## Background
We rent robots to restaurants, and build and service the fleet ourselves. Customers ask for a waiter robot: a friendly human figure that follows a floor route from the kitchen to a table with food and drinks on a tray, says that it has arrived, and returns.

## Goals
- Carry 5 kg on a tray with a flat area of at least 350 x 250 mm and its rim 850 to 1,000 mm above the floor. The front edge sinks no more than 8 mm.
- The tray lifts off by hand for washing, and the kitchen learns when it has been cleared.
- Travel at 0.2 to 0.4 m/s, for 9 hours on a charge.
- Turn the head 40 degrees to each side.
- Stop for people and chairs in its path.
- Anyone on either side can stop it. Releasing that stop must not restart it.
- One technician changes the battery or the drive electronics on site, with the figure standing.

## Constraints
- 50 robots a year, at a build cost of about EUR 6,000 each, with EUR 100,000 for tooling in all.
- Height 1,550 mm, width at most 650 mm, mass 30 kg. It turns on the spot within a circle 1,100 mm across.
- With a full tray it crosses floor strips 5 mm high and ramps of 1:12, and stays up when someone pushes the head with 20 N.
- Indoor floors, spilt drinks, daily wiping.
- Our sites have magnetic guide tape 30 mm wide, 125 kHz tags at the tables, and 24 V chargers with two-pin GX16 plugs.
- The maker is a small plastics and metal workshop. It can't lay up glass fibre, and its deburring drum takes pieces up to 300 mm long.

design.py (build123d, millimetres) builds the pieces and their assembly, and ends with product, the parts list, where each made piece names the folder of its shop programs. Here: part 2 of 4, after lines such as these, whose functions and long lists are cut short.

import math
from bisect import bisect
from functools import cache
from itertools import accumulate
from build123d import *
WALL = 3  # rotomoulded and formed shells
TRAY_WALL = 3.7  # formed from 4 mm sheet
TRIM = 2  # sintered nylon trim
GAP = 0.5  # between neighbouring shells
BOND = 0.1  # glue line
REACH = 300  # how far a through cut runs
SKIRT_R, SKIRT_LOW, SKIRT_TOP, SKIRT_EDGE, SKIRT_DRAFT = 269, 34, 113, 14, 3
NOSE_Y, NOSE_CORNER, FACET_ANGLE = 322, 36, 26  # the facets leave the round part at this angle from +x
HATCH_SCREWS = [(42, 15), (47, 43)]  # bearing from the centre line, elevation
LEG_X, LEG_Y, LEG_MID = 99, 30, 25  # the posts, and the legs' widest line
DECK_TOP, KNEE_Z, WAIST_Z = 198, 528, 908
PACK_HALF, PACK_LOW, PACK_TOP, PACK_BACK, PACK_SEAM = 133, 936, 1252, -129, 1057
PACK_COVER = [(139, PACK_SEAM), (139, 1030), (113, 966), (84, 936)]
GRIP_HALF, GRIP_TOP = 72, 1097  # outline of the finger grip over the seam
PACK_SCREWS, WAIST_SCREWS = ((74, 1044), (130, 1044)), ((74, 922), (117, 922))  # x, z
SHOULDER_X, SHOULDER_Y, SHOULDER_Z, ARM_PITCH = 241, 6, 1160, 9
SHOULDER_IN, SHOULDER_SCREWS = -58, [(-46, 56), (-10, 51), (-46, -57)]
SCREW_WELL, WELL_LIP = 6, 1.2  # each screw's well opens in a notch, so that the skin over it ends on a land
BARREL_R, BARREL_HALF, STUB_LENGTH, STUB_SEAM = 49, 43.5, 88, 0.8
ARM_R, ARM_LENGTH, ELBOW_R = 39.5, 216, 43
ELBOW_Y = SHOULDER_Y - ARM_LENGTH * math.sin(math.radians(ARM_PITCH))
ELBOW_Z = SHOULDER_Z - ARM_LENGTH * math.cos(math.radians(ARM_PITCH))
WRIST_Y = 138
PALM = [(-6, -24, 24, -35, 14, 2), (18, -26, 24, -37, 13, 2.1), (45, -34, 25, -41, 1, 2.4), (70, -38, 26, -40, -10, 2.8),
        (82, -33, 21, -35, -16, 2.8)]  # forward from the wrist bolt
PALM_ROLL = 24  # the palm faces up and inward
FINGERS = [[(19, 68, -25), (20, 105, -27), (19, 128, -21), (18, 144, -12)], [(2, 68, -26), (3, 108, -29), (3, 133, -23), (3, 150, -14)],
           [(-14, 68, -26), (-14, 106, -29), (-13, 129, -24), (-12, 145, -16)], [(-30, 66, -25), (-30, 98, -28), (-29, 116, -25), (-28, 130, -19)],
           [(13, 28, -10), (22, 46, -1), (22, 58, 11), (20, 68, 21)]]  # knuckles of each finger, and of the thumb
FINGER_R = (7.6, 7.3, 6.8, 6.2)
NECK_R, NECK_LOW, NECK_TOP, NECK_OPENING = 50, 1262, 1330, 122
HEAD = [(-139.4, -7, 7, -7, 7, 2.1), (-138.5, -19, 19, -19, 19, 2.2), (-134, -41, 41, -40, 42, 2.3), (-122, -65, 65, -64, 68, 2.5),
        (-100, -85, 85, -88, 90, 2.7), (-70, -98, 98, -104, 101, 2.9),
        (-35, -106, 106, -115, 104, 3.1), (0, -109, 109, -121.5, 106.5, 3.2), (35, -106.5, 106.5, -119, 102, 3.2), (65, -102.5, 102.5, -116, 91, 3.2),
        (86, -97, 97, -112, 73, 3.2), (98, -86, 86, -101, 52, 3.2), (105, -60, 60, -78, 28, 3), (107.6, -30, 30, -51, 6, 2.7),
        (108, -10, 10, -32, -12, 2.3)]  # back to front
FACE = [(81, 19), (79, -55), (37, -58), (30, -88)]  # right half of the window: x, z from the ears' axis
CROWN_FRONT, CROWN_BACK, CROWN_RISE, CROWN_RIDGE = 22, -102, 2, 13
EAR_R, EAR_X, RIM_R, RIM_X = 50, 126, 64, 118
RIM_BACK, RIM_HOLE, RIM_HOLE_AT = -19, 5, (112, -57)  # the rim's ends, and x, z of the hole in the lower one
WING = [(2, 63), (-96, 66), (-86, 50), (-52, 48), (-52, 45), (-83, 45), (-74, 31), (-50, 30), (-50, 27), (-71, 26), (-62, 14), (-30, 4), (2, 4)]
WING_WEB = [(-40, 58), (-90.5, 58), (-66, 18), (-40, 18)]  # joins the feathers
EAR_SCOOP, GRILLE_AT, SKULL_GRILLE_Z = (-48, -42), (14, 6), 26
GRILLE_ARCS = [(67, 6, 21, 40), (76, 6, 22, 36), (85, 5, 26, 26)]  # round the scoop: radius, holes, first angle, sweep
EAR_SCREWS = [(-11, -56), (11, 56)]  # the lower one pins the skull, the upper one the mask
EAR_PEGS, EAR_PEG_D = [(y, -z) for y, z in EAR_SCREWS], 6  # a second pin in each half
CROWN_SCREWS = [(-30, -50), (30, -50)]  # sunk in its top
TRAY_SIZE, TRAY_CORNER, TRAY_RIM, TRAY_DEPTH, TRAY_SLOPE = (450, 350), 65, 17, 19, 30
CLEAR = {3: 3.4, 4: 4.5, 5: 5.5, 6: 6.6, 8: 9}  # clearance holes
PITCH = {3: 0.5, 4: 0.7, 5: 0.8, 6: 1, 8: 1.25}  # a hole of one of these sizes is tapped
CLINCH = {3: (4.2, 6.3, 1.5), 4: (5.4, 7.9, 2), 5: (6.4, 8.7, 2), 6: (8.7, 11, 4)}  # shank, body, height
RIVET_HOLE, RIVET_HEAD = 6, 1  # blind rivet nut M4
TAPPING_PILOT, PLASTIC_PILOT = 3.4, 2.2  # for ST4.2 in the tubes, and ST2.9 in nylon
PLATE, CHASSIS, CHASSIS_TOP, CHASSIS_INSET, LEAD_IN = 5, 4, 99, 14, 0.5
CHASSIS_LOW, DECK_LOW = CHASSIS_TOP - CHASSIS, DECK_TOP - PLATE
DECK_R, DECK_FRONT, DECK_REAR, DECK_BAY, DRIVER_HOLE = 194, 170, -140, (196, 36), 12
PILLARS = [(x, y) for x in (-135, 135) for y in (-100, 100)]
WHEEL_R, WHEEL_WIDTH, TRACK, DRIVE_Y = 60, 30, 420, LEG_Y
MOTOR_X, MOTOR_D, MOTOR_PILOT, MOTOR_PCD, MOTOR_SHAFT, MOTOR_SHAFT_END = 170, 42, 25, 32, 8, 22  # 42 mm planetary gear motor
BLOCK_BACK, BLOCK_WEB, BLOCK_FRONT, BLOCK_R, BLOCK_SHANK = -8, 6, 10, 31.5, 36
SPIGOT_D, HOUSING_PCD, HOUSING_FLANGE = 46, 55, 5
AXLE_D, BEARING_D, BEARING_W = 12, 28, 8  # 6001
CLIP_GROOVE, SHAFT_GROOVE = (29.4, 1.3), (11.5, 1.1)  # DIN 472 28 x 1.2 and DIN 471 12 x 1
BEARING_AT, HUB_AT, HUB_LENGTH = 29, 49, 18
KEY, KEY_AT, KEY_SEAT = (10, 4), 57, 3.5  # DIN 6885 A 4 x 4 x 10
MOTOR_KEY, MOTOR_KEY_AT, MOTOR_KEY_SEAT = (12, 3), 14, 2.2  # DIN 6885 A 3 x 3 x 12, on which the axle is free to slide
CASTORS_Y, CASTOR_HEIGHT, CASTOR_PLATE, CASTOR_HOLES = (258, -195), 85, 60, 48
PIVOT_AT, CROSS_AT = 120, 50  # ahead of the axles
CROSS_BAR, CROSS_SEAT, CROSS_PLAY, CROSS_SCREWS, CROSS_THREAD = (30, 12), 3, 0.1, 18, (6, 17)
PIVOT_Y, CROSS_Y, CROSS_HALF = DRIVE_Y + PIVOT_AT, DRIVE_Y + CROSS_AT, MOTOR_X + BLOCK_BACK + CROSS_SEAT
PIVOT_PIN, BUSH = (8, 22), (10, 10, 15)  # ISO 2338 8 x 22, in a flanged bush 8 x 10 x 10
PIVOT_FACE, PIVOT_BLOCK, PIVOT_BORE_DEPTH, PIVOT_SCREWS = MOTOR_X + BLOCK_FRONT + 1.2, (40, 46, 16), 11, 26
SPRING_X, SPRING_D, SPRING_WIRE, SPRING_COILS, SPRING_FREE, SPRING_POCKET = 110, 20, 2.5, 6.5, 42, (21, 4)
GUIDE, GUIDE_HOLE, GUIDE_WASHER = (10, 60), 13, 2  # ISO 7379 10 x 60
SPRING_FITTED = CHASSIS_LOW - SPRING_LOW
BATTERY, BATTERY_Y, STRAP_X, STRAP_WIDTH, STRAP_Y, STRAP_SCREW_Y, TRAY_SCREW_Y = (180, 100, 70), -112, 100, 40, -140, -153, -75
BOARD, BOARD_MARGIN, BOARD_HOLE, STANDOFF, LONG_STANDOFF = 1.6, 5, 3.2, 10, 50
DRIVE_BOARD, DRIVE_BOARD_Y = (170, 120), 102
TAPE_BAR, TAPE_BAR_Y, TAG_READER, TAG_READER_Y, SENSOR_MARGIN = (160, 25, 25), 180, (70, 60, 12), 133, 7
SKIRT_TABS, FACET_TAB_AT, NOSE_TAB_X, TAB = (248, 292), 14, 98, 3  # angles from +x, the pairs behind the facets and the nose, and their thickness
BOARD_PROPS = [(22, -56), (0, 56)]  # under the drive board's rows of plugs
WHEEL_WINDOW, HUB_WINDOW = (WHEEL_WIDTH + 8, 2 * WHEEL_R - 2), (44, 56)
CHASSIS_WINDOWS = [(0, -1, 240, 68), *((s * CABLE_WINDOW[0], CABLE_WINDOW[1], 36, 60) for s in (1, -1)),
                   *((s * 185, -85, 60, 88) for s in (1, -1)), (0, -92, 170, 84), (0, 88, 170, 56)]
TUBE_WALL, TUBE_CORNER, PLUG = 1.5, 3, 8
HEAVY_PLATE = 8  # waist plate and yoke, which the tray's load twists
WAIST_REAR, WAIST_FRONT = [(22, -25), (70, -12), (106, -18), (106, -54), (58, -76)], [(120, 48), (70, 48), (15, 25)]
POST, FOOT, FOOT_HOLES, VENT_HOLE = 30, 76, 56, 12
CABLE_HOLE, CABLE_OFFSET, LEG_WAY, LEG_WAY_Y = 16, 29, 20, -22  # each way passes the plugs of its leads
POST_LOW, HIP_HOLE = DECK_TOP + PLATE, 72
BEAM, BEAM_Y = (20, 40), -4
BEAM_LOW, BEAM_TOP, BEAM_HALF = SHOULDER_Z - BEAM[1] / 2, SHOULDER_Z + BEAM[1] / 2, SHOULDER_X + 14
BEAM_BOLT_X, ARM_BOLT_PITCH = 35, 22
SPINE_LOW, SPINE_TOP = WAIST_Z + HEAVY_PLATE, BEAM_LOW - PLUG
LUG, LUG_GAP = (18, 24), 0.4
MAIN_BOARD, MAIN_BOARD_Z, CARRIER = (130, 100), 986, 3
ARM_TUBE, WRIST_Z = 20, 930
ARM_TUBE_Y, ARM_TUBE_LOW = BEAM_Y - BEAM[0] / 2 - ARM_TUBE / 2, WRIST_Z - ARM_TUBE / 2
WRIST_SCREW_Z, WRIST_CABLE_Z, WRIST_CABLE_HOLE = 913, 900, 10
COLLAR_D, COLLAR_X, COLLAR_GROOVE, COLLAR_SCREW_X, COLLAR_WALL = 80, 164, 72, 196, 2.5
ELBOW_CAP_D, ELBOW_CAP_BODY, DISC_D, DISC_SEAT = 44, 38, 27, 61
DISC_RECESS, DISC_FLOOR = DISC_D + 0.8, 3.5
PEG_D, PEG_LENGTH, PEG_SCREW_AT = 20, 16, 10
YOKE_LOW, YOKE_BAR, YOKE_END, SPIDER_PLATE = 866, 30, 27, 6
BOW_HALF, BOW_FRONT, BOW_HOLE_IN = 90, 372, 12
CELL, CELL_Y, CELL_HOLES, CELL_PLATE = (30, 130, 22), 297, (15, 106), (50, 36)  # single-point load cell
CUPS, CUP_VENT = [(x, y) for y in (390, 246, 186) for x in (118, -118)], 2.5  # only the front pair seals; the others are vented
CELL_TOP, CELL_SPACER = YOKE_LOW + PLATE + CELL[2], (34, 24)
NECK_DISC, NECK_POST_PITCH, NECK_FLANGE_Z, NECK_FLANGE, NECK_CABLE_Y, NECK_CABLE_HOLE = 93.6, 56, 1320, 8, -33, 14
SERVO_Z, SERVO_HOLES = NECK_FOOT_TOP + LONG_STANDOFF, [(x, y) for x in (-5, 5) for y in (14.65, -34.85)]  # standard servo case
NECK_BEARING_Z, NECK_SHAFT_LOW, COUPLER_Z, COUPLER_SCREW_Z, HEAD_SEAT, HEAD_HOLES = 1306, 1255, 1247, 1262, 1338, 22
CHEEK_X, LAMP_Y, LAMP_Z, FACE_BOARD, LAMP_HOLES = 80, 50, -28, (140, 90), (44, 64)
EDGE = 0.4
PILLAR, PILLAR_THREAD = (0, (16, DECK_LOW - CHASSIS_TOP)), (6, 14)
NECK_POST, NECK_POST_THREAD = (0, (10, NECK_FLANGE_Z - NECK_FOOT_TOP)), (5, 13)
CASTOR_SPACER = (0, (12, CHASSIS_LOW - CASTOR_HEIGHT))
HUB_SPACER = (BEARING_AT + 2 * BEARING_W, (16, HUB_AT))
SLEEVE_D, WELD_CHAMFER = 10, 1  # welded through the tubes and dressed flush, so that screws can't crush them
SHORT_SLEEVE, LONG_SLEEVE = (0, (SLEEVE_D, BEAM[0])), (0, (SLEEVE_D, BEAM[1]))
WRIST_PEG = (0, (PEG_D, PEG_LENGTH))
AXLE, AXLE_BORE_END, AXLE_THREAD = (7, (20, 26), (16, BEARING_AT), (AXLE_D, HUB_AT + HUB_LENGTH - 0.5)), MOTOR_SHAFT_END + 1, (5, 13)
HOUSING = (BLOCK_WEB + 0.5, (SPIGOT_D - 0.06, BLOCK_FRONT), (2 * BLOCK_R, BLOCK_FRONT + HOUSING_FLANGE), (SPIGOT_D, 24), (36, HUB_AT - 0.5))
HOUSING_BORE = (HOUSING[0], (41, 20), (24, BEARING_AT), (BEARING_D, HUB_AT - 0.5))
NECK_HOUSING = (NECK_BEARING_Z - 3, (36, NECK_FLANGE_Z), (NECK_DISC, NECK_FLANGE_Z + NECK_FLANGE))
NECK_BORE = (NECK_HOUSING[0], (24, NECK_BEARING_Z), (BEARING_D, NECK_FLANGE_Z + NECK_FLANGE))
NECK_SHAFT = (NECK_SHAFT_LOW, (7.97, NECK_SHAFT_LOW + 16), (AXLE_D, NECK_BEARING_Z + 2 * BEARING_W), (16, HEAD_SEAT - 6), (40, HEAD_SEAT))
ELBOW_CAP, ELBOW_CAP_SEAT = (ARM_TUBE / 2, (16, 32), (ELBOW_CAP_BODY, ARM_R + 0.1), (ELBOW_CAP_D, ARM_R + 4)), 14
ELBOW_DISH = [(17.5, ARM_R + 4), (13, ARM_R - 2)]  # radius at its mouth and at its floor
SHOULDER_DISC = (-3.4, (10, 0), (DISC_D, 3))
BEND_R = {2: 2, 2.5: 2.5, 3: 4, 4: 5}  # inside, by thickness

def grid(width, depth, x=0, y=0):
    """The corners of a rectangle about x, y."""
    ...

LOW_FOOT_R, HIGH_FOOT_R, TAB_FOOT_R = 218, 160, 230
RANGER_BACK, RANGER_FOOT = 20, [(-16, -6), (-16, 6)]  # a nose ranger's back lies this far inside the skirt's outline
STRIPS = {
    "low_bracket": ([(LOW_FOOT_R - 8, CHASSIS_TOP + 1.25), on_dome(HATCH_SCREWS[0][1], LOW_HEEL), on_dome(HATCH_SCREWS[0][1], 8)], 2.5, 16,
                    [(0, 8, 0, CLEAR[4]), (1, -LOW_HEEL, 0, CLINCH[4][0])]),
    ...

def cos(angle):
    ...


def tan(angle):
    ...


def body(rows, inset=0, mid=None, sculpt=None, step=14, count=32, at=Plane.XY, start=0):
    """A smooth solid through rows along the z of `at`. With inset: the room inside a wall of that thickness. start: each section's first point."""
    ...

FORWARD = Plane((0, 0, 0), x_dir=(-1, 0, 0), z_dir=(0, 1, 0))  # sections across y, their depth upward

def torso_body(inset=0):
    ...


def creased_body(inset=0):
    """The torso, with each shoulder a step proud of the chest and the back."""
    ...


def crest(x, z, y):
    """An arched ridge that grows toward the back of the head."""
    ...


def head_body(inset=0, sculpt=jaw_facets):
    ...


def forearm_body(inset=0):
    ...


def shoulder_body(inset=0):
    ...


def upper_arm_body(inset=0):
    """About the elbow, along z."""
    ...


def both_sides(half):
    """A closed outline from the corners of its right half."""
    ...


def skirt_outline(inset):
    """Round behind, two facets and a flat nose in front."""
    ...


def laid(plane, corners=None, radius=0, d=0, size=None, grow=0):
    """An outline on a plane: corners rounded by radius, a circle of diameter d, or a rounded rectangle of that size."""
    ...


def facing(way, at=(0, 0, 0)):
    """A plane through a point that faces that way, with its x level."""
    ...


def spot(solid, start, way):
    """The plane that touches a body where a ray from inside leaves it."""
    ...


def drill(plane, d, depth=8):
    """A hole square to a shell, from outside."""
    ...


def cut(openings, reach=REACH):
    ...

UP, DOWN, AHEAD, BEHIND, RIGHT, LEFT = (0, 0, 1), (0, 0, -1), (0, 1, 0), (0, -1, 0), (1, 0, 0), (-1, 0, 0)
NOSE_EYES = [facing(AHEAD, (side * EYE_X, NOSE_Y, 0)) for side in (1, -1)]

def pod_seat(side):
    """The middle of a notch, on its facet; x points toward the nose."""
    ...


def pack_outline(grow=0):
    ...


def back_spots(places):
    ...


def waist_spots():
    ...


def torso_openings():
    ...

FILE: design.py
def grip_line():
    """The middle of the groove round the finger grip, in x and z."""
    low = PACK_SEAM + 1
    end = GRIP_HALF - (GRIP_TOP - low) / 2
    with BuildLine() as line:
        Line((-end, GRIP_TOP), (end, GRIP_TOP))
        for s in (1, -1):
            ThreePointArc((s * end, GRIP_TOP), (s * GRIP_HALF, (GRIP_TOP + low) / 2), (s * end, low))
    return line.wire()


def grip_groove():
    face = facing(BEHIND, (0, PACK_BACK + 1.4, 0)) * Face(grip_line().offset_2d(1.3))
    return face if face.normal_at().Y < 0 else -face


@cache
def torso_wall():
    with BuildPart() as wall:
        add(creased_body())
        add(creased_body(WALL), mode=Mode.SUBTRACT)
        split(bisect_by=Plane.XY.offset(WAIST_Z))
    return wall.part


def make_torso():
    with BuildPart() as torso:
        add(torso_wall())
        cut([*torso_openings(), grip_groove()])
        for plane in waist_spots():
            drill(plane, CLEAR[4])
    return torso.part


def make_pack_cover():
    with BuildPart() as cover:
        add(torso_wall())
        extrude(pack_outline(), amount=REACH, mode=Mode.INTERSECT)
        for plane in back_spots(PACK_SCREWS):
            drill(plane, CLEAR[3], 5)
    return cover.part


def make_seam_strip():
    """Bonded behind the upper pack."""
    with BuildPart() as strip:
        with Locations((0, -90, PACK_SEAM - 4)):
            Box(2 * PACK_COVER[0][0] - 5, 100, 36)
        add(torso_body(WALL + 2 * BOND), mode=Mode.INTERSECT)
        add(torso_body(WALL + 6.4), mode=Mode.SUBTRACT)
        for plane in back_spots(PACK_SCREWS):
            drill(plane, PLASTIC_PILOT, 13)
    return strip.part


# ---------------------------------------------------------------- arms
def dish(side, grow):
    """The oval hollow round a shoulder disc."""
    with BuildPart() as hollow:
        with BuildSketch(Plane((-9, side * 97, 0), x_dir=(1, 0, 0), z_dir=(0, 1, 0))):
            Ellipse(55 + grow, 38 + grow)
            split(bisect_by=Plane.XZ)
        revolve(axis=Axis((0, side * 97, 0), (1, 0, 0)))
    return hollow.part


def shoulder_cheek(side):
    """One half of a shoulder housing, about the arm's axis; x points outward."""
    with BuildPart() as room:
        add(shoulder_body(TRIM))
        split(bisect_by=Plane.YZ.offset(SHOULDER_IN + 3))
        add(dish(side, TRIM), mode=Mode.SUBTRACT)
        with Locations(*(facing(AHEAD, (x, 0, z)) for x, z in SHOULDER_SCREWS)):
            Cylinder(4.6, 160, mode=Mode.SUBTRACT)
        with Locations(facing((0, side, 0), (0, side * (DISC_SEAT - DISC_FLOOR), 0))):  # a full wall round the disc's recess
            Cylinder(DISC_RECESS / 2 + TRIM, 12, align=(Align.CENTER, Align.CENTER, Align.MIN), mode=Mode.SUBTRACT)
    with BuildPart() as cheek:
        add(shoulder_body())
        split(bisect_by=Plane.YZ.offset(SHOULDER_IN))
        split(bisect_by=facing((0, side, 0)))
        add([room.part, dish(side, 0)], mode=Mode.SUBTRACT)
        with BuildSketch(Plane.XZ):  # the barrel's slot
            Polygon((-1, 80), (-1, 0), (-ARM_R - 1, 0), (-ARM_R - 1, -80), (70, -80), (70, 80), align=None)
        extrude(amount=BARREL_HALF + GAP, both=True, mode=Mode.SUBTRACT)
        with Locations(Plane.YZ.offset(SHOULDER_IN)):
            Cylinder(COLLAR_GROOVE / 2 + 0.2, 8, mode=Mode.SUBTRACT)
        with Locations(facing((0, side, 0), (0, side * DISC_SEAT, 0))):
            Cylinder(DISC_RECESS / 2, DISC_FLOOR, align=(Align.CENTER, Align.CENTER, Align.MAX))
            Cylinder(DISC_RECESS / 2, 10, align=(Align.CENTER, Align.CENTER, Align.MIN), mode=Mode.SUBTRACT)
            Cylinder(5.1, 12, mode=Mode.SUBTRACT)
        with Locations(*(facing((0, side, 0), (x, side * (12 if side > 0 else 6), z)) for x, z in SHOULDER_SCREWS)):
            Cylinder(SCREW_WELL / 2, 80, align=(Align.CENTER, Align.CENTER, Align.MIN), mode=Mode.SUBTRACT)
            Cylinder((PLASTIC_PILOT if side > 0 else CLEAR[3]) / 2, 26, mode=Mode.SUBTRACT)
        for x, z in SHOULDER_SCREWS:  # the notch begins where the skin over the well has thinned to its lip
            out = math.copysign(1, z)
            lip = spot(shoulder_body(), (x, 0, z + out * (SCREW_WELL / 2 + WELL_LIP)), (0, side, 0)).origin.Y
            with BuildSketch(Plane((x, lip, z), x_dir=(0, side, 0), z_dir=(0, 0, out))):
                SlotOverall(30, SCREW_WELL, align=(Align.MIN, Align.CENTER))
            extrude(amount=SCREW_WELL, mode=Mode.SUBTRACT)
    return cheek.part


@cache
def make_plain_cheek():
    return shoulder_cheek(1)


@cache
def make_screw_cheek():
    return shoulder_cheek(-1)


ARM_MOUTH = 66


@cache
def make_shoulder_barrel():
    with BuildPart() as barrel:
        for inset, mode in ((0, Mode.ADD), (TRIM, Mode.SUBTRACT)):
            with Locations(Plane.XZ):
                Cylinder(BARREL_R - inset, 2 * BARREL_HALF + inset, mode=mode)
            Cylinder(ARM_R - inset, STUB_LENGTH - BOND - inset, align=(Align.CENTER, Align.CENTER, Align.MAX), mode=mode)
            Cylinder(ARM_MOUTH / 2 - 0.2 - inset, STUB_LENGTH + 8, align=(Align.CENTER, Align.CENTER, Align.MAX), mode=mode)
        with Locations((-3, 0, -27)):  # open toward the beam
            Box(60, 100, 90, align=(Align.MAX, Align.CENTER, Align.MIN), mode=Mode.SUBTRACT)
        chamfer(barrel.faces().sort_by(Axis.Z)[0].outer_wire().edges(), 0.8)
        with Locations(*((0, s * ARM_R, -BARREL_R - 0.5) for s in (1, -1))):  # the seam down its front and back
            Box(STUB_SEAM, STUB_SEAM * 1.5, STUB_LENGTH - BARREL_R, align=(Align.CENTER, Align.CENTER, Align.MAX), mode=Mode.SUBTRACT)
    return barrel.part


ELBOW_LOW = -28


def upper_arm_openings():
    mouth = laid(facing(UP, (0, 0, ARM_LENGTH - STUB_LENGTH - 5)), d=ARM_MOUTH)
    caps = [laid(facing((side, 0, 0), (side * 30, 0, 0)), d=ELBOW_CAP_BODY + 0.4) for side in (1, -1)]
    return [mouth, *caps, laid(facing(AHEAD, (0, 15, -18)), size=(ARM_TUBE + 4, 36), radius=4)]


@cache
def make_upper_arm():
    with BuildPart() as arm:
        add(upper_arm_body())
        add(upper_arm_body(WALL), mode=Mode.SUBTRACT)
        split(bisect_by=Plane.XY.offset(ELBOW_LOW))
        cut(upper_arm_openings(), 40)
    return arm.part


def forearm_openings():
    """About the elbow: the bay for the upper arm, and the wrist's holes for tube and cable."""
    bay = [(24, 70), (24, -27.5), (-70, -27.5), (-70, 70)]
    sides = [laid(facing((side, 0, 0), (-side, 0, 0)), [(side * y, z) for y, z in bay], 24) for side in (1, -1)]
    wrist = WRIST_Y - RIVET_HEAD - ELBOW_Y - 5
    return [laid(facing(UP, (0, 3, 5)), d=2 * ELBOW_R + 3), *sides,
            laid(facing(AHEAD, (0, wrist, WRIST_Z - ELBOW_Z)), size=(ARM_TUBE + 0.6, ARM_TUBE + 0.6), radius=TUBE_CORNER + 0.3),
            laid(facing(AHEAD, (0, wrist, WRIST_CABLE_Z - ELBOW_Z)), d=WRIST_CABLE_HOLE + 3)]


FOREARM_SCREW = facing(AHEAD, (0, WRIST_Y - RIVET_HEAD - ELBOW_Y, WRIST_SCREW_Z - ELBOW_Z))


@cache
def make_forearm():
    with BuildPart() as arm:
        add(forearm_body())
        add(forearm_body(WALL), mode=Mode.SUBTRACT)
        for opening in forearm_openings():
            cut([opening], 70)
        drill(FOREARM_SCREW, RIVET_HOLE)
    return arm.part


HAND_SCREW_SEAT = -15


@cache
def make_right_hand():
    """About the wrist bolt, on the yoke's face."""
    roll = Pos(0, 0, -10) * Rot(0, -PALM_ROLL, 0) * Pos(0, 0, 10)
    palm = [(y, -x1, -x0, z0, z1, n) for y, x0, x1, z0, z1, n in PALM]
    with BuildPart() as room:
        add(roll * body(palm, TRIM, step=10, count=20, at=FORWARD))
        split(bisect_by=facing(BEHIND, (0, 58, 0)))
        with Locations(facing(AHEAD)):
            Cylinder(PEG_D / 2 + 3, 2 * PEG_LENGTH + 4, mode=Mode.SUBTRACT)
        with Locations((0, PEG_SCREW_AT, -25)):
            Cylinder(6, 40, mode=Mode.SUBTRACT)
    with BuildPart() as hand:
        add(roll * body(palm, step=10, count=20, at=FORWARD))
        for knuckles in FINGERS:
            points = [(roll * Pos(p)).position for p in knuckles]
            for a, b, ra, rb in zip(points, points[1:], FINGER_R, FINGER_R[1:]):
                add([Solid.make_cone(ra - 0.3, rb - 0.3, (b - a).length, Plane(a, z_dir=b - a)), Solid.make_sphere(rb, Plane(b, z_dir=b - a))])
        split(bisect_by=facing(AHEAD))
        add(room.part, mode=Mode.SUBTRACT)
        with Locations(facing(AHEAD)):
            Cylinder(PEG_D / 2 + 0.15, 2 * PEG_LENGTH + 20, mode=Mode.SUBTRACT)
        with Locations((0, PEG_SCREW_AT, HAND_SCREW_SEAT)):
            Cylinder(4, 40, align=(Align.CENTER, Align.CENTER, Align.MAX), mode=Mode.SUBTRACT)
            Cylinder(CLEAR[4] / 2, 14, mode=Mode.SUBTRACT)
        with Locations((WRIST_CABLE_HOLE / 2 + 1.5, 0, WRIST_CABLE_Z - WRIST_Z)):  # the load cell's cable leaves here
            Box(40, 13, WRIST_CABLE_HOLE + 3, align=(Align.MAX, Align.CENTER, Align.CENTER), mode=Mode.SUBTRACT)
    return hand.part


def make_left_hand():
    return mirror(make_right_hand(), Plane.YZ)


# ---------------------------------------------------------------- head, about the ears' axis
def neck_opening():
    return laid(facing(DOWN, (0, 0, -85)), d=NECK_OPENING)


def face_outline():
    return laid(facing(AHEAD, (0, 60, 0)), both_sides(FACE), 7)


def ear_holes(end):
    """Along x, for the ears' pins, and for the loudspeakers' plugs in the mask."""
    places = [(*EAR_SCREWS[end > 0], 11.4), (*EAR_PEGS[end > 0], EAR_PEG_D + 0.4)] + ([(GRILLE_AT[0], -24, 10)] if end > 0 else [])
    return [(facing((side, 0, 0), (side * 111, y, z)), d) for side in (1, -1) for y, z, d in places]


def skull_grille():
    return [facing(BEHIND, (5.5 * i, HEAD[0][0], SKULL_GRILLE_Z + 5.5 * k)) for i in range(-2, 3) for k in range(-2, 3) if i * i + k * k < 8]


@cache
def crown_spots():
    return [spot(head_body(), (x, y, 0), UP).offset(2 * BOND) for x, y in CROWN_SCREWS]


def head_half(end):
    with BuildPart() as half:
        add(head_body())
        add(head_body(WALL), mode=Mode.SUBTRACT)
        split(bisect_by=facing((0, end, 0), (0, end * BOND, 0)))
        cut([neck_opening()] + ([face_outline()] if end > 0 else []))
        for plane, d in ear_holes(end):
            drill(plane, d, 22)
        for plane in skull_grille() if end < 0 else []:
            drill(plane, 2, 12)
        for plane in crown_spots() if end < 0 else []:
            drill(plane, RIVET_HOLE)
    return half.part


def make_skull():
    return head_half(-1)


def make_mask():
    return head_half(1)


WINDOW_INSET, WINDOW, WINDOW_LAP, WINDOW_BACK = WALL + 2 * BOND, 2.2, 5, 84


def make_face_window():
    with BuildPart() as window:
        add(head_body(WINDOW_INSET))
        (half, top), low = FACE[0], FACE[-1][1]
        extrude(laid(facing(AHEAD, (0, WINDOW_BACK, 0)), both_sides([(half + WINDOW_LAP, top + WINDOW_LAP), (half + WINDOW_LAP, low - WINDOW_LAP)])),
                amount=REACH, mode=Mode.INTERSECT)
        add(head_body(WINDOW_INSET + WINDOW), mode=Mode.SUBTRACT)
    return window.part


CROWN_SEAT = RIVET_HEAD + 2.5


def make_crown():
    """A hollow crest that rises from the brow to the back of the head."""
    with BuildPart() as room:
        extrude(laid(facing(AHEAD, (0, CROWN_BACK + 18, 0)), both_sides([(45, 70), (45, 140)])), amount=92)
        add(head_body(TRIM - CROWN_RISE, crest), mode=Mode.INTERSECT)
        with Locations(*crown_spots()):
            Cylinder(7, 40, mode=Mode.SUBTRACT)
    with BuildPart() as crown:
        extrude(laid(facing(AHEAD, (0, CROWN_BACK - 10, 0)), both_sides([(50, CROWN_FRONT), (64, 90), (64, 140)])), amount=REACH)
        extrude(laid(facing(UP, (0, CROWN_BACK + REACH / 2, 0)), size=(146, REACH), radius=70), amount=REACH, mode=Mode.INTERSECT)
        add(head_body(-CROWN_RISE, crest), mode=Mode.INTERSECT)
        add(head_body(-2 * BOND), mode=Mode.SUBTRACT)
        add(room.part, mode=Mode.SUBTRACT)
        for plane in crown_spots():  # each boss bears on a rivet nut's head
            add([Solid.make_cylinder(r, height, plane.offset(z))
                 for r, z, height in ((5, RIVET_HEAD - 4, 4), (CLEAR[4] / 2, 0, 5), (4.2, CROWN_SEAT, 15))],
                mode=Mode.SUBTRACT)
    return crown.part


SPEAKER_X, EAR_SCREW_SEAT = EAR_X - TRIM - 1, CHEEK_X + 4


@cache
def make_right_ear():
    base, low = Plane.YZ.offset(60), (Align.CENTER, Align.CENTER, Align.MIN)
    scoop = Plane.YZ.offset(114).shift_origin((114, *EAR_SCOOP))
    with BuildPart() as room:
        with Locations(base):
            Cylinder(EAR_R - TRIM, EAR_X - TRIM - 60, align=low)
        with Locations(scoop.offset(-TRIM)):
            Cone(31, 58, 15, align=low, mode=Mode.SUBTRACT)
    with BuildPart() as web:
        with BuildSketch(base):
            Polygon(*WING_WEB, align=None)
        extrude(amount=80, dir=(1, 0, 0))
        add(head_body(-7), mode=Mode.INTERSECT)
    with BuildPart() as ear:
        with BuildSketch(base):  # the wing, with its three feathers
            Polygon(*WING, align=None)
        extrude(amount=80, dir=(1, 0, 0))
        add(head_body(-11), mode=Mode.INTERSECT)
        add(web.part)
        with BuildSketch(base):  # the rim round the front
            Circle(RIM_R)
            split(bisect_by=Plane.YZ.offset(RIM_BACK))
        extrude(amount=RIM_X - 60)
        with Locations(base):
            Cylinder(EAR_R, EAR_X - 60, align=low)
        fillet(ear.faces().sort_by(Axis.X)[-1].edges(), 3)
        with Locations(scoop):
            Cone(30, 53.4, 13, align=low, mode=Mode.SUBTRACT)
        add([room.part, head_body(-2 * BOND)], mode=Mode.SUBTRACT)
        with BuildSketch(Plane.YZ.offset(SPEAKER_X)):  # the loudspeaker's seat
            with Locations(GRILLE_AT):
                Circle(21.5)
                Circle(18, mode=Mode.SUBTRACT)
        extrude(amount=1.5)
        with BuildSketch(Plane.YZ.offset(EAR_X - TRIM)):  # the grille
            for radius, count, first, sweep in GRILLE_ARCS:
                with Locations(EAR_SCOOP), PolarLocations(radius, count, first, sweep, endpoint=True):
                    Circle(2)
        extrude(amount=5, mode=Mode.SUBTRACT)
        with Locations(*(Plane.YZ.offset(CHEEK_X).shift_origin((CHEEK_X, y, z)) for y, z in EAR_SCREWS)):  # pins that pass through the head to its bracket
            Cylinder(5.5, RIM_X - CHEEK_X - 1, align=low)
            Cylinder(CLEAR[4] / 2, 20, mode=Mode.SUBTRACT)
        with Locations(*(Plane.YZ.offset(EAR_SCREW_SEAT).shift_origin((EAR_SCREW_SEAT, y, z)) for y, z in EAR_SCREWS)):
            Cylinder(3.75, 50, align=low, mode=Mode.SUBTRACT)
        with Locations(*(Plane.YZ.offset(96).shift_origin((96, y, z)) for y, z in EAR_PEGS)):
            Cylinder(EAR_PEG_D / 2, RIM_X - 97, align=low)
        drill(facing(BEHIND, (RIM_HOLE_AT[0], RIM_BACK, RIM_HOLE_AT[1])), RIM_HOLE, 3)
    return ear.part


def make_left_ear():
    return mirror(make_right_ear(), Plane.YZ)


# ---------------------------------------------------------------- tray, about the middle of its underside
def tray_outline():
    return laid(facing(DOWN, (0, 0, TRAY_DEPTH + 5)), size=TRAY_SIZE, radius=TRAY_CORNER)


@cache
def tray_body(inset=0):
    """All that lies above the tray's underside, or with inset, above its top."""
    narrow = TRAY_RIM + (TRAY_DEPTH - TRAY_WALL) * tan(TRAY_SLOPE) + inset * (1 / cos(TRAY_SLOPE) - tan(TRAY_SLOPE))
    with BuildPart() as tray:
        with BuildSketch(Plane.XY.offset(inset)):
            RectangleRounded(TRAY_SIZE[0] - 2 * narrow, TRAY_SIZE[1] - 2 * narrow, TRAY_CORNER - narrow)
        extrude(amount=TRAY_DEPTH - TRAY_WALL, taper=-TRAY_SLOPE)
        fillet(tray.faces().sort_by(Axis.Z)[0].edges(), 8 - inset)
        with Locations((0, 0, TRAY_DEPTH - TRAY_WALL + inset)):
            Box(TRAY_SIZE[0] + 40, TRAY_SIZE[1] + 40, 10, align=(Align.CENTER, Align.CENTER, Align.MIN))
        brim = tray.faces().filter_by(Plane.XY).sort_by(Axis.Z)[1]
        fillet(brim.inner_wires()[0].edges(), 3 + inset)
    return tray.part


def make_tray():
    with BuildPart() as tray:
        add(tray_body())
        add(tray_body(TRAY_WALL), mode=Mode.SUBTRACT)
        extrude(tray_outline(), amount=40, mode=Mode.INTERSECT)
    return tray.part


def make_collar():
    """Fills the torso's arm hole; the cheeks close in its groove. About the shoulder's axis, the same either way up."""
    groove, r, neck = SHOULDER_X + SHOULDER_IN, COLLAR_D / 2, COLLAR_GROOVE / 2
    with BuildPart() as collar:
        with BuildSketch():
            Polygon((COLLAR_X, r - COLLAR_WALL), (COLLAR_X, r), (groove - 0.2, r), (groove - 0.2, neck), (groove + 3.2, neck), (groove + 3.2, r),
                    (groove + 3.2 + COLLAR_WALL, r),
                    (groove + 3.2 + COLLAR_WALL, 0), (groove + 3.2, 0), (groove + 3.2, neck - COLLAR_WALL),
                    (groove - 0.2 - COLLAR_WALL, neck - COLLAR_WALL), (groove - 0.2 - COLLAR_WALL, r - COLLAR_WALL), align=None)
        revolve(axis=Axis.X)
        for start, grow, mode in ((groove + 4, 3, Mode.ADD), (COLLAR_X, 0.2, Mode.SUBTRACT)):
            with BuildSketch(Plane.YZ.offset(start)):
                with Locations((BEAM_Y - SHOULDER_Y, 0)):
                    RectangleRounded(BEAM[0] + 2 * grow, BEAM[1] + 2 * grow, TUBE_CORNER + grow)
            extrude(amount=COLLAR_SCREW_X + 6 - start, mode=mode)
        with Locations((COLLAR_SCREW_X, BEAM_Y - SHOULDER_Y, 0)):
            Cylinder(CLEAR[4] / 2, COLLAR_D, mode=Mode.SUBTRACT)
        with Locations(facing(RIGHT, (groove, 17, 0))):
            Cylinder(CABLE_HOLE / 2, 20, mode=Mode.SUBTRACT)
    return collar.part


def make_neck_sleeve():
    with BuildPart() as sleeve:
        with BuildSketch(Plane.XY.offset(NECK_LOW)):
            Circle(NECK_R)
            Circle(NECK_R - WALL, mode=Mode.SUBTRACT)
        extrude(amount=NECK_TOP - NECK_LOW)
        drill(SLEEVE_SCREW, CLEAR[3])
    return sleeve.part


# ---------------------------------------------------------------- places that several pieces share
SIDES = (1, -1)  # right, left
DRIVES = [Plane((s * MOTOR_X, DRIVE_Y, WHEEL_R), x_dir=(0, s, 0), z_dir=(s, 0, 0)).location for s in SIDES]
BLOCKS = [p * Rot(0, 0, 90 - 90 * s) for p, s in zip(DRIVES, SIDES)]  # turned over, a block serves the left side
BLOCK_SCREWS = [(CROSS_AT + s * CROSS_SCREWS / 2, 0) for s in SIDES]
LEGS = [(s * LEG_X, LEG_Y) for s in SIDES]
PIVOT_BLOCKS = [facing((-s, 0, 0), (s * PIVOT_FACE, PIVOT_Y, WHEEL_R)).location for s in SIDES]
PIVOT_BLOCK_SCREWS = grid(2 * PIVOT_FACE + PIVOT_BLOCK[2], PIVOT_SCREWS, 0, PIVOT_Y)
GUIDES, BUMP_STOPS = ([(s * x, CROSS_Y) for s in SIDES] for x in (SPRING_X, MOTOR_X + (BLOCK_BACK + BLOCK_FRONT) / 2))
CASTOR_SCREWS = [p for y in CASTORS_Y for p in grid(CASTOR_HOLES, CASTOR_HOLES, 0, y)]
LEG_WAYS = [(x, LEG_WAY_Y) for x, _ in LEGS]
WAIST_WAYS = [(x, y - CABLE_OFFSET) for x, y in LEGS]
FOOT_SCREWS = [p for x, y in LEGS for p in grid(FOOT_HOLES, FOOT_HOLES, x, y)]
FLOOR_SCREWS = [(s * (size[0] / 2 - SENSOR_MARGIN), y) for size, y in ((TAPE_BAR, TAPE_BAR_Y), (TAG_READER, TAG_READER_Y)) for s in SIDES]
STRAP_SCREWS, TRAY_SCREWS = ([(s * STRAP_X, y) for s in SIDES] for y in (STRAP_SCREW_Y, TRAY_SCREW_Y))
BEAM_SCREWS = [(s * BEAM_BOLT_X, BEAM_Y) for s in SIDES]
NECK_POSTS = grid(NECK_POST_PITCH, NECK_POST_PITCH)
TABS = [*(Rot(0, 0, angle) for angle in SKIRT_TABS), *(Rot(0, 0, 90 - s * (90 - FACET_ANGLE)) * Pos(0.15, s * FACET_TAB_AT) for s in SIDES),
        *(Pos(s * NOSE_TAB_X, NOSE_Y - SKIRT_R + 0.15) * Rot(0, 0, 90) for s in SIDES)]
TAB_SCREWS = [tuple((p * Pos(TAB_FOOT_R, 0)).position)[:2] for p in TABS]
LOW_BRACKETS, HIGH_BRACKETS = ([Rot(0, 0, end * (90 - s * bearing)) for end in (1, -1) for s in SIDES] for bearing, _ in HATCH_SCREWS)
RANGERS = [Plane(p.origin - p.z_dir * RANGER_BACK, x_dir=p.z_dir, z_dir=UP).location for p in NOSE_EYES]
PODS = [pod_seat(s).location for s in SIDES]
SLEEVE_SCREW = facing(BEHIND, (0, -NECK_R, NECK_FLANGE_Z + NECK_FLANGE / 2))


def board_holes(size, x=0, y=0):
    return grid(size[0] - 2 * BOARD_MARGIN, size[1] - 2 * BOARD_MARGIN, x, y)


# Two slots in the drive board's rear edge slide under the heads of pegs, and two screws hold its front
DRIVE_BOARD_SLOTS, DRIVE_BOARD_SCREWS = board_holes(DRIVE_BOARD)[::2], board_holes(DRIVE_BOARD)[1::2]


def holes(d, places):
    """Round holes in the sketch in hand."""
    with Locations(*places):
        Circle(d / 2, mode=Mode.SUBTRACT)


def tapped(plane, d, depth):
    """A blind thread below a plane, and the deeper hole of its tap drill."""
    add([Solid.make_cylinder(d / 2, depth, plane.offset(-depth)),
         Solid.make_cylinder((d - PITCH[d]) / 2, depth + 3 * PITCH[d], plane.offset(-depth - 3 * PITCH[d]))], mode=Mode.SUBTRACT)


# ---------------------------------------------------------------- laser-cut plates
GUIDE_SEAT = 8.1

def make_chassis():
    """Drive frame and castors are screwed on from below, battery and drive board from above; all come off with the figure in place."""
    with BuildPart() as chassis:
        with BuildSketch() as plate:
            add(skirt_outline(CHASSIS_INSET))
            for s in SIDES:  # room for each wheel and its hub to rise, and for each ranger pod to pass
                for x, size in ((TRACK / 2, WHEEL_WINDOW), (MOTOR_X + BLOCK_FRONT, HUB_WINDOW)):
                    with Locations((s * x, DRIVE_Y)):
                        RectangleRounded(*size, 4, mode=Mode.SUBTRACT)
                with Locations(tuple(pod_seat(s).from_local_coords((-14, 0, 0)))[:2]):
                    RectangleRounded(60, 66, 6, rotation=s * FACET_ANGLE, mode=Mode.SUBTRACT)
            for x, y, width, depth in CHASSIS_WINDOWS:
                with Locations((x, y)):
                    RectangleRounded(width, depth, 10, mode=Mode.SUBTRACT)
            holes(CLEAR[6], PILLARS)
            holes(CLINCH[6][0], PIVOT_BLOCK_SCREWS + CASTOR_SCREWS)
            holes(GUIDE_SEAT, GUIDES)
            holes(CLEAR[4], TAB_SCREWS)
            holes(4, STRAP_SCREWS + TRAY_SCREWS + BUMP_STOPS)
            holes(4, [(p * Pos(LOW_FOOT_R, 0)).position for p in LOW_BRACKETS] + [(p * Pos(at)).position for p in RANGERS for at in RANGER_FOOT])
            holes(3, FLOOR_SCREWS + [(x, DRIVE_BOARD_Y + y) for x, y in BOARD_PROPS + board_holes(DRIVE_BOARD)])
        extrude(amount=CHASSIS)
    return chassis.part


def make_deck():
    with BuildPart() as deck:
        with BuildSketch() as plate:
            Circle(DECK_R)
            with Locations((0, DECK_REAR)):
                Rectangle(2 * DECK_R + 2, DECK_FRONT - DECK_REAR, align=(Align.CENTER, Align.MIN), mode=Mode.INTERSECT)
                Rectangle(*DECK_BAY, align=(Align.CENTER, Align.MIN), mode=Mode.SUBTRACT)
            fillet(plate.vertices(), 8)
            holes(CLEAR[6], PILLARS)
            holes(CLEAR[8], FOOT_SCREWS)
            holes(LEG_WAY, LEG_WAYS)
            holes(DRIVER_HOLE, [(x, DRIVE_BOARD_Y + y) for x, y in DRIVE_BOARD_SCREWS])
            holes(4, [(p * Pos(HIGH_FOOT_R, 0)).position for p in HIGH_BRACKETS])
        extrude(amount=PLATE)
    return deck.part


def make_post_foot():
    with BuildPart() as foot:
        with BuildSketch():
            RectangleRounded(FOOT, FOOT, 8)
            holes(CLEAR[8], grid(FOOT_HOLES, FOOT_HOLES))
            holes(VENT_HOLE, [(0, 0)])
        extrude(amount=PLATE)
    return foot.part


def plug(tube):
    """Welded into a tube's end, for an M8 screw."""
    with BuildPart() as nut:
        with BuildSketch():
            RectangleRounded(tube - 2 * TUBE_WALL - 0.3, tube - 2 * TUBE_WALL - 0.3, 2)
            holes(8, [(0, 0)])
        extrude(amount=PLUG)
    return nut.part


def make_post_plug():
    return plug(POST)


def make_wrist_plug():
    return plug(ARM_TUBE)


def lug_seats():
    """The faces of the waist plate's edge on which its lugs are welded."""
    return [p.offset(-WALL - LUG_GAP - PLATE) for p in waist_spots()]


def make_waist_plate():
    edge = sorted((p.X, p.Y) for seat in lug_seats() if seat.origin.X > 0 for p in (seat.origin + seat.x_dir * s * (LUG[0] / 2 + 3) for s in SIDES))
    with BuildPart() as waist:
        with BuildSketch() as plate:
            Polygon(*both_sides([*WAIST_REAR, *edge, *WAIST_FRONT]), align=None)
            fillet(plate.vertices().filter_by(lambda v: v.Y > edge[-1][1] + 1), 8)
            holes(CLEAR[8], LEGS)
            holes(CABLE_HOLE, WAIST_WAYS)
            holes(VENT_HOLE, [(0, BEAM_Y)])
        extrude(amount=HEAVY_PLATE)
    return waist.part


def make_waist_lug():
    """About its thread."""
    with BuildPart() as lug:
        with BuildSketch():
            with Locations((0, WAIST_Z - WAIST_SCREWS[0][1])):
                RectangleRounded(*LUG, 2, align=(Align.CENTER, Align.MIN))
            holes(4, [(0, 0)])
        extrude(amount=PLATE)
    return lug.part


def make_spine_cap():
    with BuildPart() as cap:
        with BuildSketch():
            RectangleRounded(2 * BEAM_BOLT_X + 24, POST + 8, 6)
            holes(6, [(x, 0) for x, _ in BEAM_SCREWS])
        extrude(amount=PLUG)
    return cap.part


def make_board_carrier():
    width, height = MAIN_BOARD
    with BuildPart() as carrier:
        with BuildSketch() as plate:
            Rectangle(POST - 8, height)
            with Locations(*((0, s * (height / 2 - BOARD_MARGIN)) for s in SIDES)):
                RectangleRounded(width + 4, 14, 4)
            holes(3, board_holes(MAIN_BOARD))
        extrude(amount=CARRIER)
    return carrier.part


def make_yoke():
    """Joins the wrists; its y is the robot's height."""
    bar, inner, outer = YOKE_LOW + YOKE_BAR, SHOULDER_X - YOKE_END, SHOULDER_X + YOKE_END
    with BuildPart() as yoke:
        with BuildSketch() as plate:
            Polygon(*both_sides([(outer, YOKE_LOW), (outer, WRIST_Z + 18), (inner, WRIST_Z + 18), (inner, bar)]), align=None)
            fillet(plate.vertices().group_by(Axis.Y)[0], 26)
            fillet(plate.vertices().filter_by(lambda v: v.Y > bar - 1), 14)
            holes(CLEAR[8], [(s * SHOULDER_X, WRIST_Z) for s in SIDES])
            holes(CLEAR[4], [(s * SHOULDER_X, WRIST_SCREW_Z) for s in SIDES])
            holes(WRIST_CABLE_HOLE, [(s * SHOULDER_X, WRIST_CABLE_Z) for s in SIDES])
        extrude(amount=HEAVY_PLATE)
    return yoke.part


def cell_screws(end):
    """end: 1 at the load cell's fixed end, -1 under the spider."""
    return [(s * CELL_HOLES[0] / 2, CELL_Y + end * CELL_HOLES[1] / 2) for s in SIDES]


def make_cell_plate():
    with BuildPart() as seat:
        with BuildSketch():
            with Locations((0, BOW_FRONT - STRIPS["bow"][1] / 2)):
                RectangleRounded(*CELL_PLATE, 2, align=(Align.CENTER, Align.MAX))
            holes(CLEAR[6], cell_screws(1))
        extrude(amount=PLATE)
    return seat.part


def make_cell_spacer():
    """Keeps the spider off the part of the cell that bends."""
    with BuildPart() as block:
        with BuildSketch():
            with Locations((0, cell_screws(-1)[0][1])):
                RectangleRounded(*CELL_SPACER, 3)
            holes(CLEAR[6], cell_screws(-1))
        extrude(amount=PLATE)
    return block.part


def make_spider():
    hub = Vector(0, cell_screws(-1)[0][1])
    with BuildPart() as spider:
        with BuildSketch() as plate:
            for cup in CUPS:
                SlotCenterPoint((hub + Vector(cup)) / 2, cup, 28)
            holes(CLEAR[6], cell_screws(-1))
            holes(6, CUPS)
        extrude(amount=SPIDER_PLATE)
    return spider.part


def make_neck_foot():
    with BuildPart() as foot:
        with BuildSketch():
            Circle(NECK_DISC / 2)
            holes(CLEAR[6], BEAM_SCREWS)
            holes(CLEAR[5], NECK_POSTS)
            holes(3, SERVO_HOLES)
        extrude(amount=PLATE)
    return foot.part


def board(size, places, slots=()):
    with BuildPart() as bare:
        with BuildSketch():
            RectangleRounded(*size, 3)
            holes(BOARD_HOLE, places)
            for x, y in slots:
                SlotCenterPoint((x, -size[1] / 2), (x, y), BOARD_HOLE, mode=Mode.SUBTRACT)
        extrude(amount=BOARD)
    return bare.part


def make_drive_board():
    return board(DRIVE_BOARD, DRIVE_BOARD_SCREWS, DRIVE_BOARD_SLOTS)


def make_main_board():
    return board(MAIN_BOARD, board_holes(MAIN_BOARD))


def make_face_board():
    return board(FACE_BOARD, grid(*LAMP_HOLES))


# ---------------------------------------------------------------- bent strips
def strip_hole(name, leg, along, across):
    """The plane of a hole, in the middle of the sheet."""
    a, b = (Vector(x, 0, z) for x, z in STRIPS[name][0][leg:leg + 2])
    way = (b - a).normalized()
    return Plane(a + way * along + Vector(0, across, 0), x_dir=way, z_dir=way.cross(Vector(AHEAD)))


def strip(name):
    line, thickness, width, places = STRIPS[name]
    with BuildPart() as bent:
        with BuildSketch(Plane.XZ):
            with BuildLine():
                FilletPolyline(*line, radius=BEND_R[thickness] + thickness / 2)
            trace(line_width=thickness)
        extrude(amount=width / 2, both=True)
        for *place, d in places:
            with Locations(strip_hole(name, *place)):
                Cylinder(d / 2, 2 * thickness, mode=Mode.SUBTRACT)
    return bent.part


def make_low_bracket():
    return strip("low_bracket")


def make_high_bracket():
    return strip("high_bracket")


def make_skirt_tab():
    return strip("skirt_tab")


def make_ranger_bracket():
    return strip("ranger_bracket")


def make_battery_tray():
    return strip("battery_tray")


def make_battery_strap():
    return strip("battery_strap")


def make_bow():
    return strip("bow")


def make_head_bracket():
    return strip("head_bracket")


def make_lamp_bracket():
    return strip("lamp_bracket")


# ---------------------------------------------------------------- sawn tubes along z
# Section, length, and holes as (where the drill enters, its way, diameter, depth)
TUBES = {
    "post": ((POST, POST), WAIST_Z - POST_LOW, []),
    "spine": ((POST, POST), SPINE_TOP - SPINE_LOW, []),
    "forearm_tube": ((ARM_TUBE, ARM_TUBE), WRIST_Y - ARM_TUBE_Y - ARM_TUBE / 2, []),
    "arm_tube": ((ARM_TUBE, ARM_TUBE), BEAM_TOP - ARM_TUBE_LOW,
                 [*(((0, -ARM_TUBE / 2, SHOULDER_Z - ARM_TUBE_LOW + s * ARM_BOLT_PITCH / 2), AHEAD, SLEEVE_D + 0.1, ARM_TUBE) for s in SIDES),
                  *(((s * ARM_TUBE / 2, ELBOW_Y - ARM_TUBE_Y, ELBOW_Z - ARM_TUBE_LOW), (-s, 0, 0), TAPPING_PILOT, 2 * TUBE_WALL) for s in SIDES)]),
    "shoulder_beam": (BEAM, 2 * BEAM_HALF,
             [*(((0, BEAM[1] / 2, BEAM_HALF + x), BEHIND, SLEEVE_D + 0.1, BEAM[1]) for x, _ in BEAM_SCREWS),
              *(((BEAM[0] / 2, y, BEAM_HALF + z), LEFT, SLEEVE_D + 0.1, BEAM[0]) for y, z in grid(ARM_BOLT_PITCH, 2 * SHOULDER_X)),
              *(((0, BEAM[1] / 2, BEAM_HALF + s * COLLAR_SCREW_X), BEHIND, TAPPING_PILOT, 2 * TUBE_WALL) for s in SIDES)]),
}


def tube(name):
    section, length, places = TUBES[name]
    with BuildPart() as sawn:
        with BuildSketch():
            RectangleRounded(*section, TUBE_CORNER)
            offset(amount=-TUBE_WALL, mode=Mode.SUBTRACT)
        extrude(amount=length)
        for at, way, d, depth in places:
            drill(facing(-Vector(way), at), d, depth)
    return sawn.part


def make_post():
    return tube("post")


def make_spine():
    return tube("spine")


def make_forearm_tube():
    return tube("forearm_tube")


def make_arm_tube():
    return tube("arm_tube")


def make_shoulder_beam():
    return tube("shoulder_beam")


# ---------------------------------------------------------------- turned and milled pieces
def profile(steps, bore=False, edge=EDGE):
    """The corners (radius, z) of a stepped outside or bore, with its edges broken."""
    start, *steps = steps
    way, far, corners = (1, math.inf, []) if bore else (-1, 0, [])
    sizes = [far, *(d for d, _ in steps), far]
    for before, (d, end), after in zip(sizes, steps, sizes[2:]):
        corners += [(d / 2 + way * edge, start), (d / 2, start + edge)] if (before - d) * way > 0 else [(d / 2, start)]
        corners += [(d / 2, end - edge), (d / 2 + way * edge, end)] if (after - d) * way > 0 else [(d / 2, end)]
        start = end
    return corners


def through(steps, d):
    """A plain bore from end to end."""
    return steps[0], (d, steps[-1][1])


def half_section(outside, bore=None, groove=None, edge=EDGE):
    """groove: where a circlip's groove begins, in the bore if there is one."""
    with BuildSketch(Plane.XZ) as half:
        outer, inner = profile(outside, edge=edge), profile(bore, True) if bore else [(0, outside[0]), (0, outside[-1][1])]
        Polygon(*outer, *reversed(inner), align=None)
        if groove:
            d, width = CLIP_GROOVE if bore else SHAFT_GROOVE
            with Locations((d / 2, groove)):
                Rectangle(2, width, align=(Align.MAX if bore else Align.MIN, Align.MIN), mode=Mode.SUBTRACT)
    return half.sketch


def rod(steps, thread):
    """Tapped at both ends."""
    with BuildPart() as piece:
        revolve(half_section(steps), Axis.Z)
        tapped(facing(DOWN), *thread)
        tapped(Plane.XY.offset(steps[-1][1]), *thread)
    return piece.part


def make_pillar():
    return rod(PILLAR, PILLAR_THREAD)


def make_neck_post():
    return rod(NECK_POST, NECK_POST_THREAD)


CASTOR_SPACER_BORE, SLEEVE_BORE, HUB_SPACER_BORE, PEG_BORE = CLEAR[6], CLEAR[6], AXLE_D + 0.2, 8.5


def spacer(steps, d, edge=EDGE):
    with BuildPart() as piece:
        revolve(half_section(steps, edge=edge), Axis.Z)
        drill(Plane.XY.offset(steps[-1][1]), d, steps[-1][1] - steps[0])
    return piece.part


def make_castor_spacer():
    return spacer(CASTOR_SPACER, CASTOR_SPACER_BORE)


def make_hub_spacer():
    return spacer(HUB_SPACER, HUB_SPACER_BORE)


def make_short_sleeve():
    return spacer(SHORT_SLEEVE, SLEEVE_BORE, WELD_CHAMFER)


def make_long_sleeve():
    return spacer(LONG_SLEEVE, SLEEVE_BORE, WELD_CHAMFER)


def make_wrist_peg():
    with BuildPart() as peg:
        add(spacer(WRIST_PEG, PEG_BORE))
        drill(facing(BEHIND, (0, -PEG_D / 2, PEG_SCREW_AT)), 4, PEG_D / 2)
    return peg.part


AXLE_BORE, MOTOR_KEYWAY, MOTOR_KEYWAY_END = MOTOR_SHAFT + 0.03, MOTOR_KEY[1] + 0.04, 21


def motor_keyway():
    """Seen from the axle's end; blind and closed outward, so that the key can't leave."""
    with BuildSketch(Plane.XY.offset(AXLE[0])) as slot:
        SlotCenterPoint((MOTOR_KEY_SEAT + MOTOR_KEY[1] / 2, 0), (MOTOR_KEY_SEAT + MOTOR_KEY[1] + 0.2, 0), MOTOR_KEYWAY)
    return slot.sketch


def lead_in(plane, d):
    """The chamfer at a bore's mouth."""
    add(Solid.make_cone(d / 2 + LEAD_IN, d / 2, LEAD_IN, plane.reverse()), mode=Mode.SUBTRACT)


def seat(plane, d, depth):
    drill(plane, d, depth)
    lead_in(plane, d)


@cache
def make_axle():
    with BuildPart() as axle:
        revolve(half_section(AXLE), Axis.Z)
        seat(facing(DOWN, (0, 0, AXLE[0])), AXLE_BORE, AXLE_BORE_END - AXLE[0])
        extrude(motor_keyway(), amount=MOTOR_KEYWAY_END - AXLE[0], dir=UP, mode=Mode.SUBTRACT)
        tapped(Plane.XY.offset(AXLE[-1][1]), AXLE_THREAD[0], AXLE_THREAD[1])
        with BuildSketch(facing(RIGHT, (KEY_SEAT, 0, KEY_AT))):
            SlotOverall(*KEY, rotation=90)
        extrude(amount=AXLE_D, mode=Mode.SUBTRACT)
    return axle.part


HOUSING_SCREWS = [(p.position.X, p.position.Y) for p in PolarLocations(HOUSING_PCD / 2, 4, 45)]
MOTOR_SCREWS = [(p.position.X, p.position.Y) for p in PolarLocations(MOTOR_PCD / 2, 4, 45)]


def make_bearing_housing():
    with BuildPart() as housing:
        revolve(half_section(HOUSING, HOUSING_BORE, BEARING_AT + 2 * BEARING_W), Axis.Z)
        for x, y in HOUSING_SCREWS:
            drill(facing(UP, (x, y, BLOCK_FRONT + HOUSING_FLANGE)), CLEAR[4], HOUSING_FLANGE)
    return housing.part


# The flange's holes: for its posts, for the beam's screws and their key to pass, and for the head's cables
NECK_HOLES = [(NECK_POSTS, CLEAR[5]), (BEAM_SCREWS, 11.5), ([(0, NECK_CABLE_Y)], NECK_CABLE_HOLE)]
SLEEVE_THREAD = (facing(BEHIND, (0, -NECK_DISC / 2, SLEEVE_SCREW.origin.Z)), 3, 7)


def make_neck_housing():
    with BuildPart() as housing:
        revolve(half_section(NECK_HOUSING, NECK_BORE, NECK_BEARING_Z + 2 * BEARING_W), Axis.Z)
        for places, d in NECK_HOLES:
            for x, y in places:
                drill(facing(UP, (x, y, NECK_FLANGE_Z + NECK_FLANGE)), d, NECK_FLANGE)
        drill(*SLEEVE_THREAD)
    return housing.part


SHAFT_FLAT, SHAFT_FLAT_LENGTH = 3.2, 12


def make_neck_shaft():
    with BuildPart() as shaft:
        revolve(half_section(NECK_SHAFT, groove=NECK_BEARING_Z - SHAFT_GROOVE[1]), Axis.Z)
        for x, y in grid(HEAD_HOLES, HEAD_HOLES):
            drill(facing(UP, (x, y, HEAD_SEAT)), 4)
        with Locations((SHAFT_FLAT, 0, NECK_SHAFT_LOW)):  # for the coupler's set screw
            Box(2, 10, SHAFT_FLAT_LENGTH, align=(Align.MIN, Align.CENTER, Align.MIN), mode=Mode.SUBTRACT)
    return shaft.part


ELBOW_CAP_BORE = 8.5


def make_elbow_cap():
    with BuildPart() as cap:
        add(spacer(ELBOW_CAP, CLEAR[4]))
        drill(Plane.XY.offset(ELBOW_CAP[-1][1]), ELBOW_CAP_BORE, ELBOW_CAP[-1][1] - ELBOW_CAP_SEAT)
        with BuildSketch(Plane.XZ):
            Polygon(*ELBOW_DISH, *((0, z) for _, z in reversed(ELBOW_DISH)), align=None)
        revolve(axis=Axis.Z, mode=Mode.SUBTRACT)
    return cap.part


def make_shoulder_disc():
    with BuildPart() as disc:
        revolve(half_section(SHOULDER_DISC), Axis.Z)
    return disc.part


def block_outline():
    """The motor's hub, and a shank that runs ahead to the pivot."""
    with BuildSketch(Plane.XY.offset(BLOCK_BACK)) as outline:
        Circle(BLOCK_R)
        SlotCenterPoint((PIVOT_AT / 2, 0), (PIVOT_AT, 0), BLOCK_SHANK)
        fillet(outline.vertices().filter_by(lambda v: 0 < v.X < BLOCK_R), 8.4)
    return outline.sketch


def cross_seat():
    with BuildSketch(Plane.XY.offset(BLOCK_BACK)) as slot:
        with Locations((CROSS_AT, 0)):
            SlotCenterToCenter(CROSS_BAR[0], CROSS_BAR[1] + CROSS_PLAY)
    return slot.sketch


MOTOR_RECESS, PILOT_SEAT = MOTOR_D + 1, MOTOR_PILOT + 0.05


@cache
def make_motor_block():
    with BuildPart() as block:
        extrude(block_outline(), amount=BLOCK_FRONT - BLOCK_BACK, dir=UP)
        seat(facing(DOWN, (0, 0, BLOCK_BACK)), MOTOR_RECESS, -BLOCK_BACK)
        seat(facing(DOWN), PILOT_SEAT, BLOCK_WEB)
        seat(Plane.XY.offset(BLOCK_FRONT), SPIGOT_D, BLOCK_FRONT - BLOCK_WEB)
        for places, d in ((MOTOR_SCREWS, CLEAR[4]), (HOUSING_SCREWS, 4), (BLOCK_SCREWS, CLEAR[6])):
            for x, y in places:
                drill(facing(UP, (x, y, BLOCK_FRONT)), d, BLOCK_FRONT - BLOCK_BACK)
        seat(facing(UP, (PIVOT_AT, 0, BLOCK_FRONT)), BUSH[0], BLOCK_FRONT - BLOCK_BACK)
        extrude(cross_seat(), amount=CROSS_SEAT, dir=UP, mode=Mode.SUBTRACT)
        chamfer(block.edges(Select.LAST).group_by(Axis.Z)[0], LEAD_IN)
    return block.part


CROSS_ENDS = [facing((s, 0, 0), (s * CROSS_HALF, x - CROSS_AT, 0)) for s in SIDES for x, _ in BLOCK_SCREWS]


def make_cross_bar():
    with BuildPart() as bar:
        Box(2 * CROSS_HALF, *CROSS_BAR)
        for s in SIDES:
            top = facing(UP, (s * SPRING_X, 0, CROSS_BAR[1] / 2))
            seat(top, *SPRING_POCKET)
            drill(top, GUIDE_HOLE, CROSS_BAR[1])
        for end in CROSS_ENDS:
            tapped(end, *CROSS_THREAD)
    return bar.part


PIVOT_TOP, PIVOT_BORE = CHASSIS_LOW - WHEEL_R, PIVOT_PIN[0] - 0.03


@cache
def make_pivot_block():
    """About its pin, below the face that looks at the motor block. The pin is pressed to the bore's floor."""
    with BuildPart() as block:
        with Locations((0, PIVOT_TOP, 0)):
            Box(*PIVOT_BLOCK, align=(Align.CENTER, Align.MAX, Align.MAX))
        seat(Plane.XY, PIVOT_BORE, PIVOT_BORE_DEPTH)
        for s in SIDES:
            drill(facing(AHEAD, (s * PIVOT_SCREWS / 2, PIVOT_TOP, -PIVOT_BLOCK[2] / 2)), CLEAR[6], PIVOT_BLOCK[1])
    return block.part


@cache
def make_spring():
    with BuildPart() as spring:
        with BuildSketch():
            Circle(SPRING_D / 2)
            Circle(SPRING_D / 2 - SPRING_WIRE, mode=Mode.SUBTRACT)
        extrude(amount=SPRING_FITTED)
    return spring.part


# ---------------------------------------------------------------- standard parts, to their sizes
ON, UNDER = (Align.CENTER, Align.CENTER, Align.MIN), (Align.CENTER, Align.CENTER, Align.MAX)
# Head diameter, height, rounding and socket, by standard and thread
HEADS = {"ISO4762": {3: (5.5, 3, 0.3, 2.5), 4: (7, 4, 0.4, 3), 5: (8.5, 5, 0.5, 4), 6: (10, 6, 0.6, 5), 8: (13, 8, 0.8, 6)},
         "ISO7380": {3: (5.7, 1.65, 1.35, 2), 4: (7.6, 2.2, 1.8, 2.5)},
         "ISO7045": {3: (5.6, 2.4, 1.3, 2), 4: (8, 3.1, 1.5, 2.5)}, "TAPPING": {2.9: (5.5, 2.4, 1, 2), 4.2: (8, 3.5, 1.5, 2.5)}}


def round_part(*corners):
    """A solid of revolution from corners (radius, z)."""
    with BuildPart() as part:
        with BuildSketch(Plane.XZ):
            Polygon(*corners, align=None)
        revolve(axis=Axis.Z)
    return part.part


def washer(outer, inner, low, high):
    return round_part((inner / 2, low), (outer / 2, low), (outer / 2, high), (inner / 2, high))


def hexagon(across, low, high, mode=Mode.ADD):
    with BuildSketch(Plane.XY.offset(low)) as flats:
        RegularPolygon(across / 2, 6, major_radius=False)
    extrude(flats.sketch, amount=high - low, mode=mode)


@cache
def screw(standard, d, length):
    head, height, rounding, socket = HEADS[standard][d]
    with BuildPart() as bolt:
        Cylinder(head / 2, height, align=ON)
        fillet(bolt.edges().sort_by(Axis.Z)[-1], rounding)
        Cylinder(d / 2, length, align=UNDER)
        if standard.startswith("ISO70") or standard == "TAPPING":
            with Locations((0, 0, height)), PolarLocations(0, 2, angular_range=180):
                Box(1.3 * socket, socket / 3, height, mode=Mode.SUBTRACT)
        else:
            hexagon(socket, 0.4 * height, height, Mode.SUBTRACT)
    return bolt.part


def make_set_screw():  # ISO 4026 M4 x 6
    with BuildPart() as grub:
        Cylinder(2, 6, align=UNDER)
        chamfer(grub.edges().sort_by(Axis.Z)[0], 0.5)
        hexagon(2, -2.3, 0, Mode.SUBTRACT)
    return grub.part


@cache
def nut(d, across, height):
    with BuildPart() as part:
        hexagon(across, 0, height)
        Hole(d / 2)
    return part.part


@cache
def lock_nut(d, across, height, overall):  # ISO 7040
    return nut(d, across, height) + washer(across - 1.2, d + 0.1, height, overall)
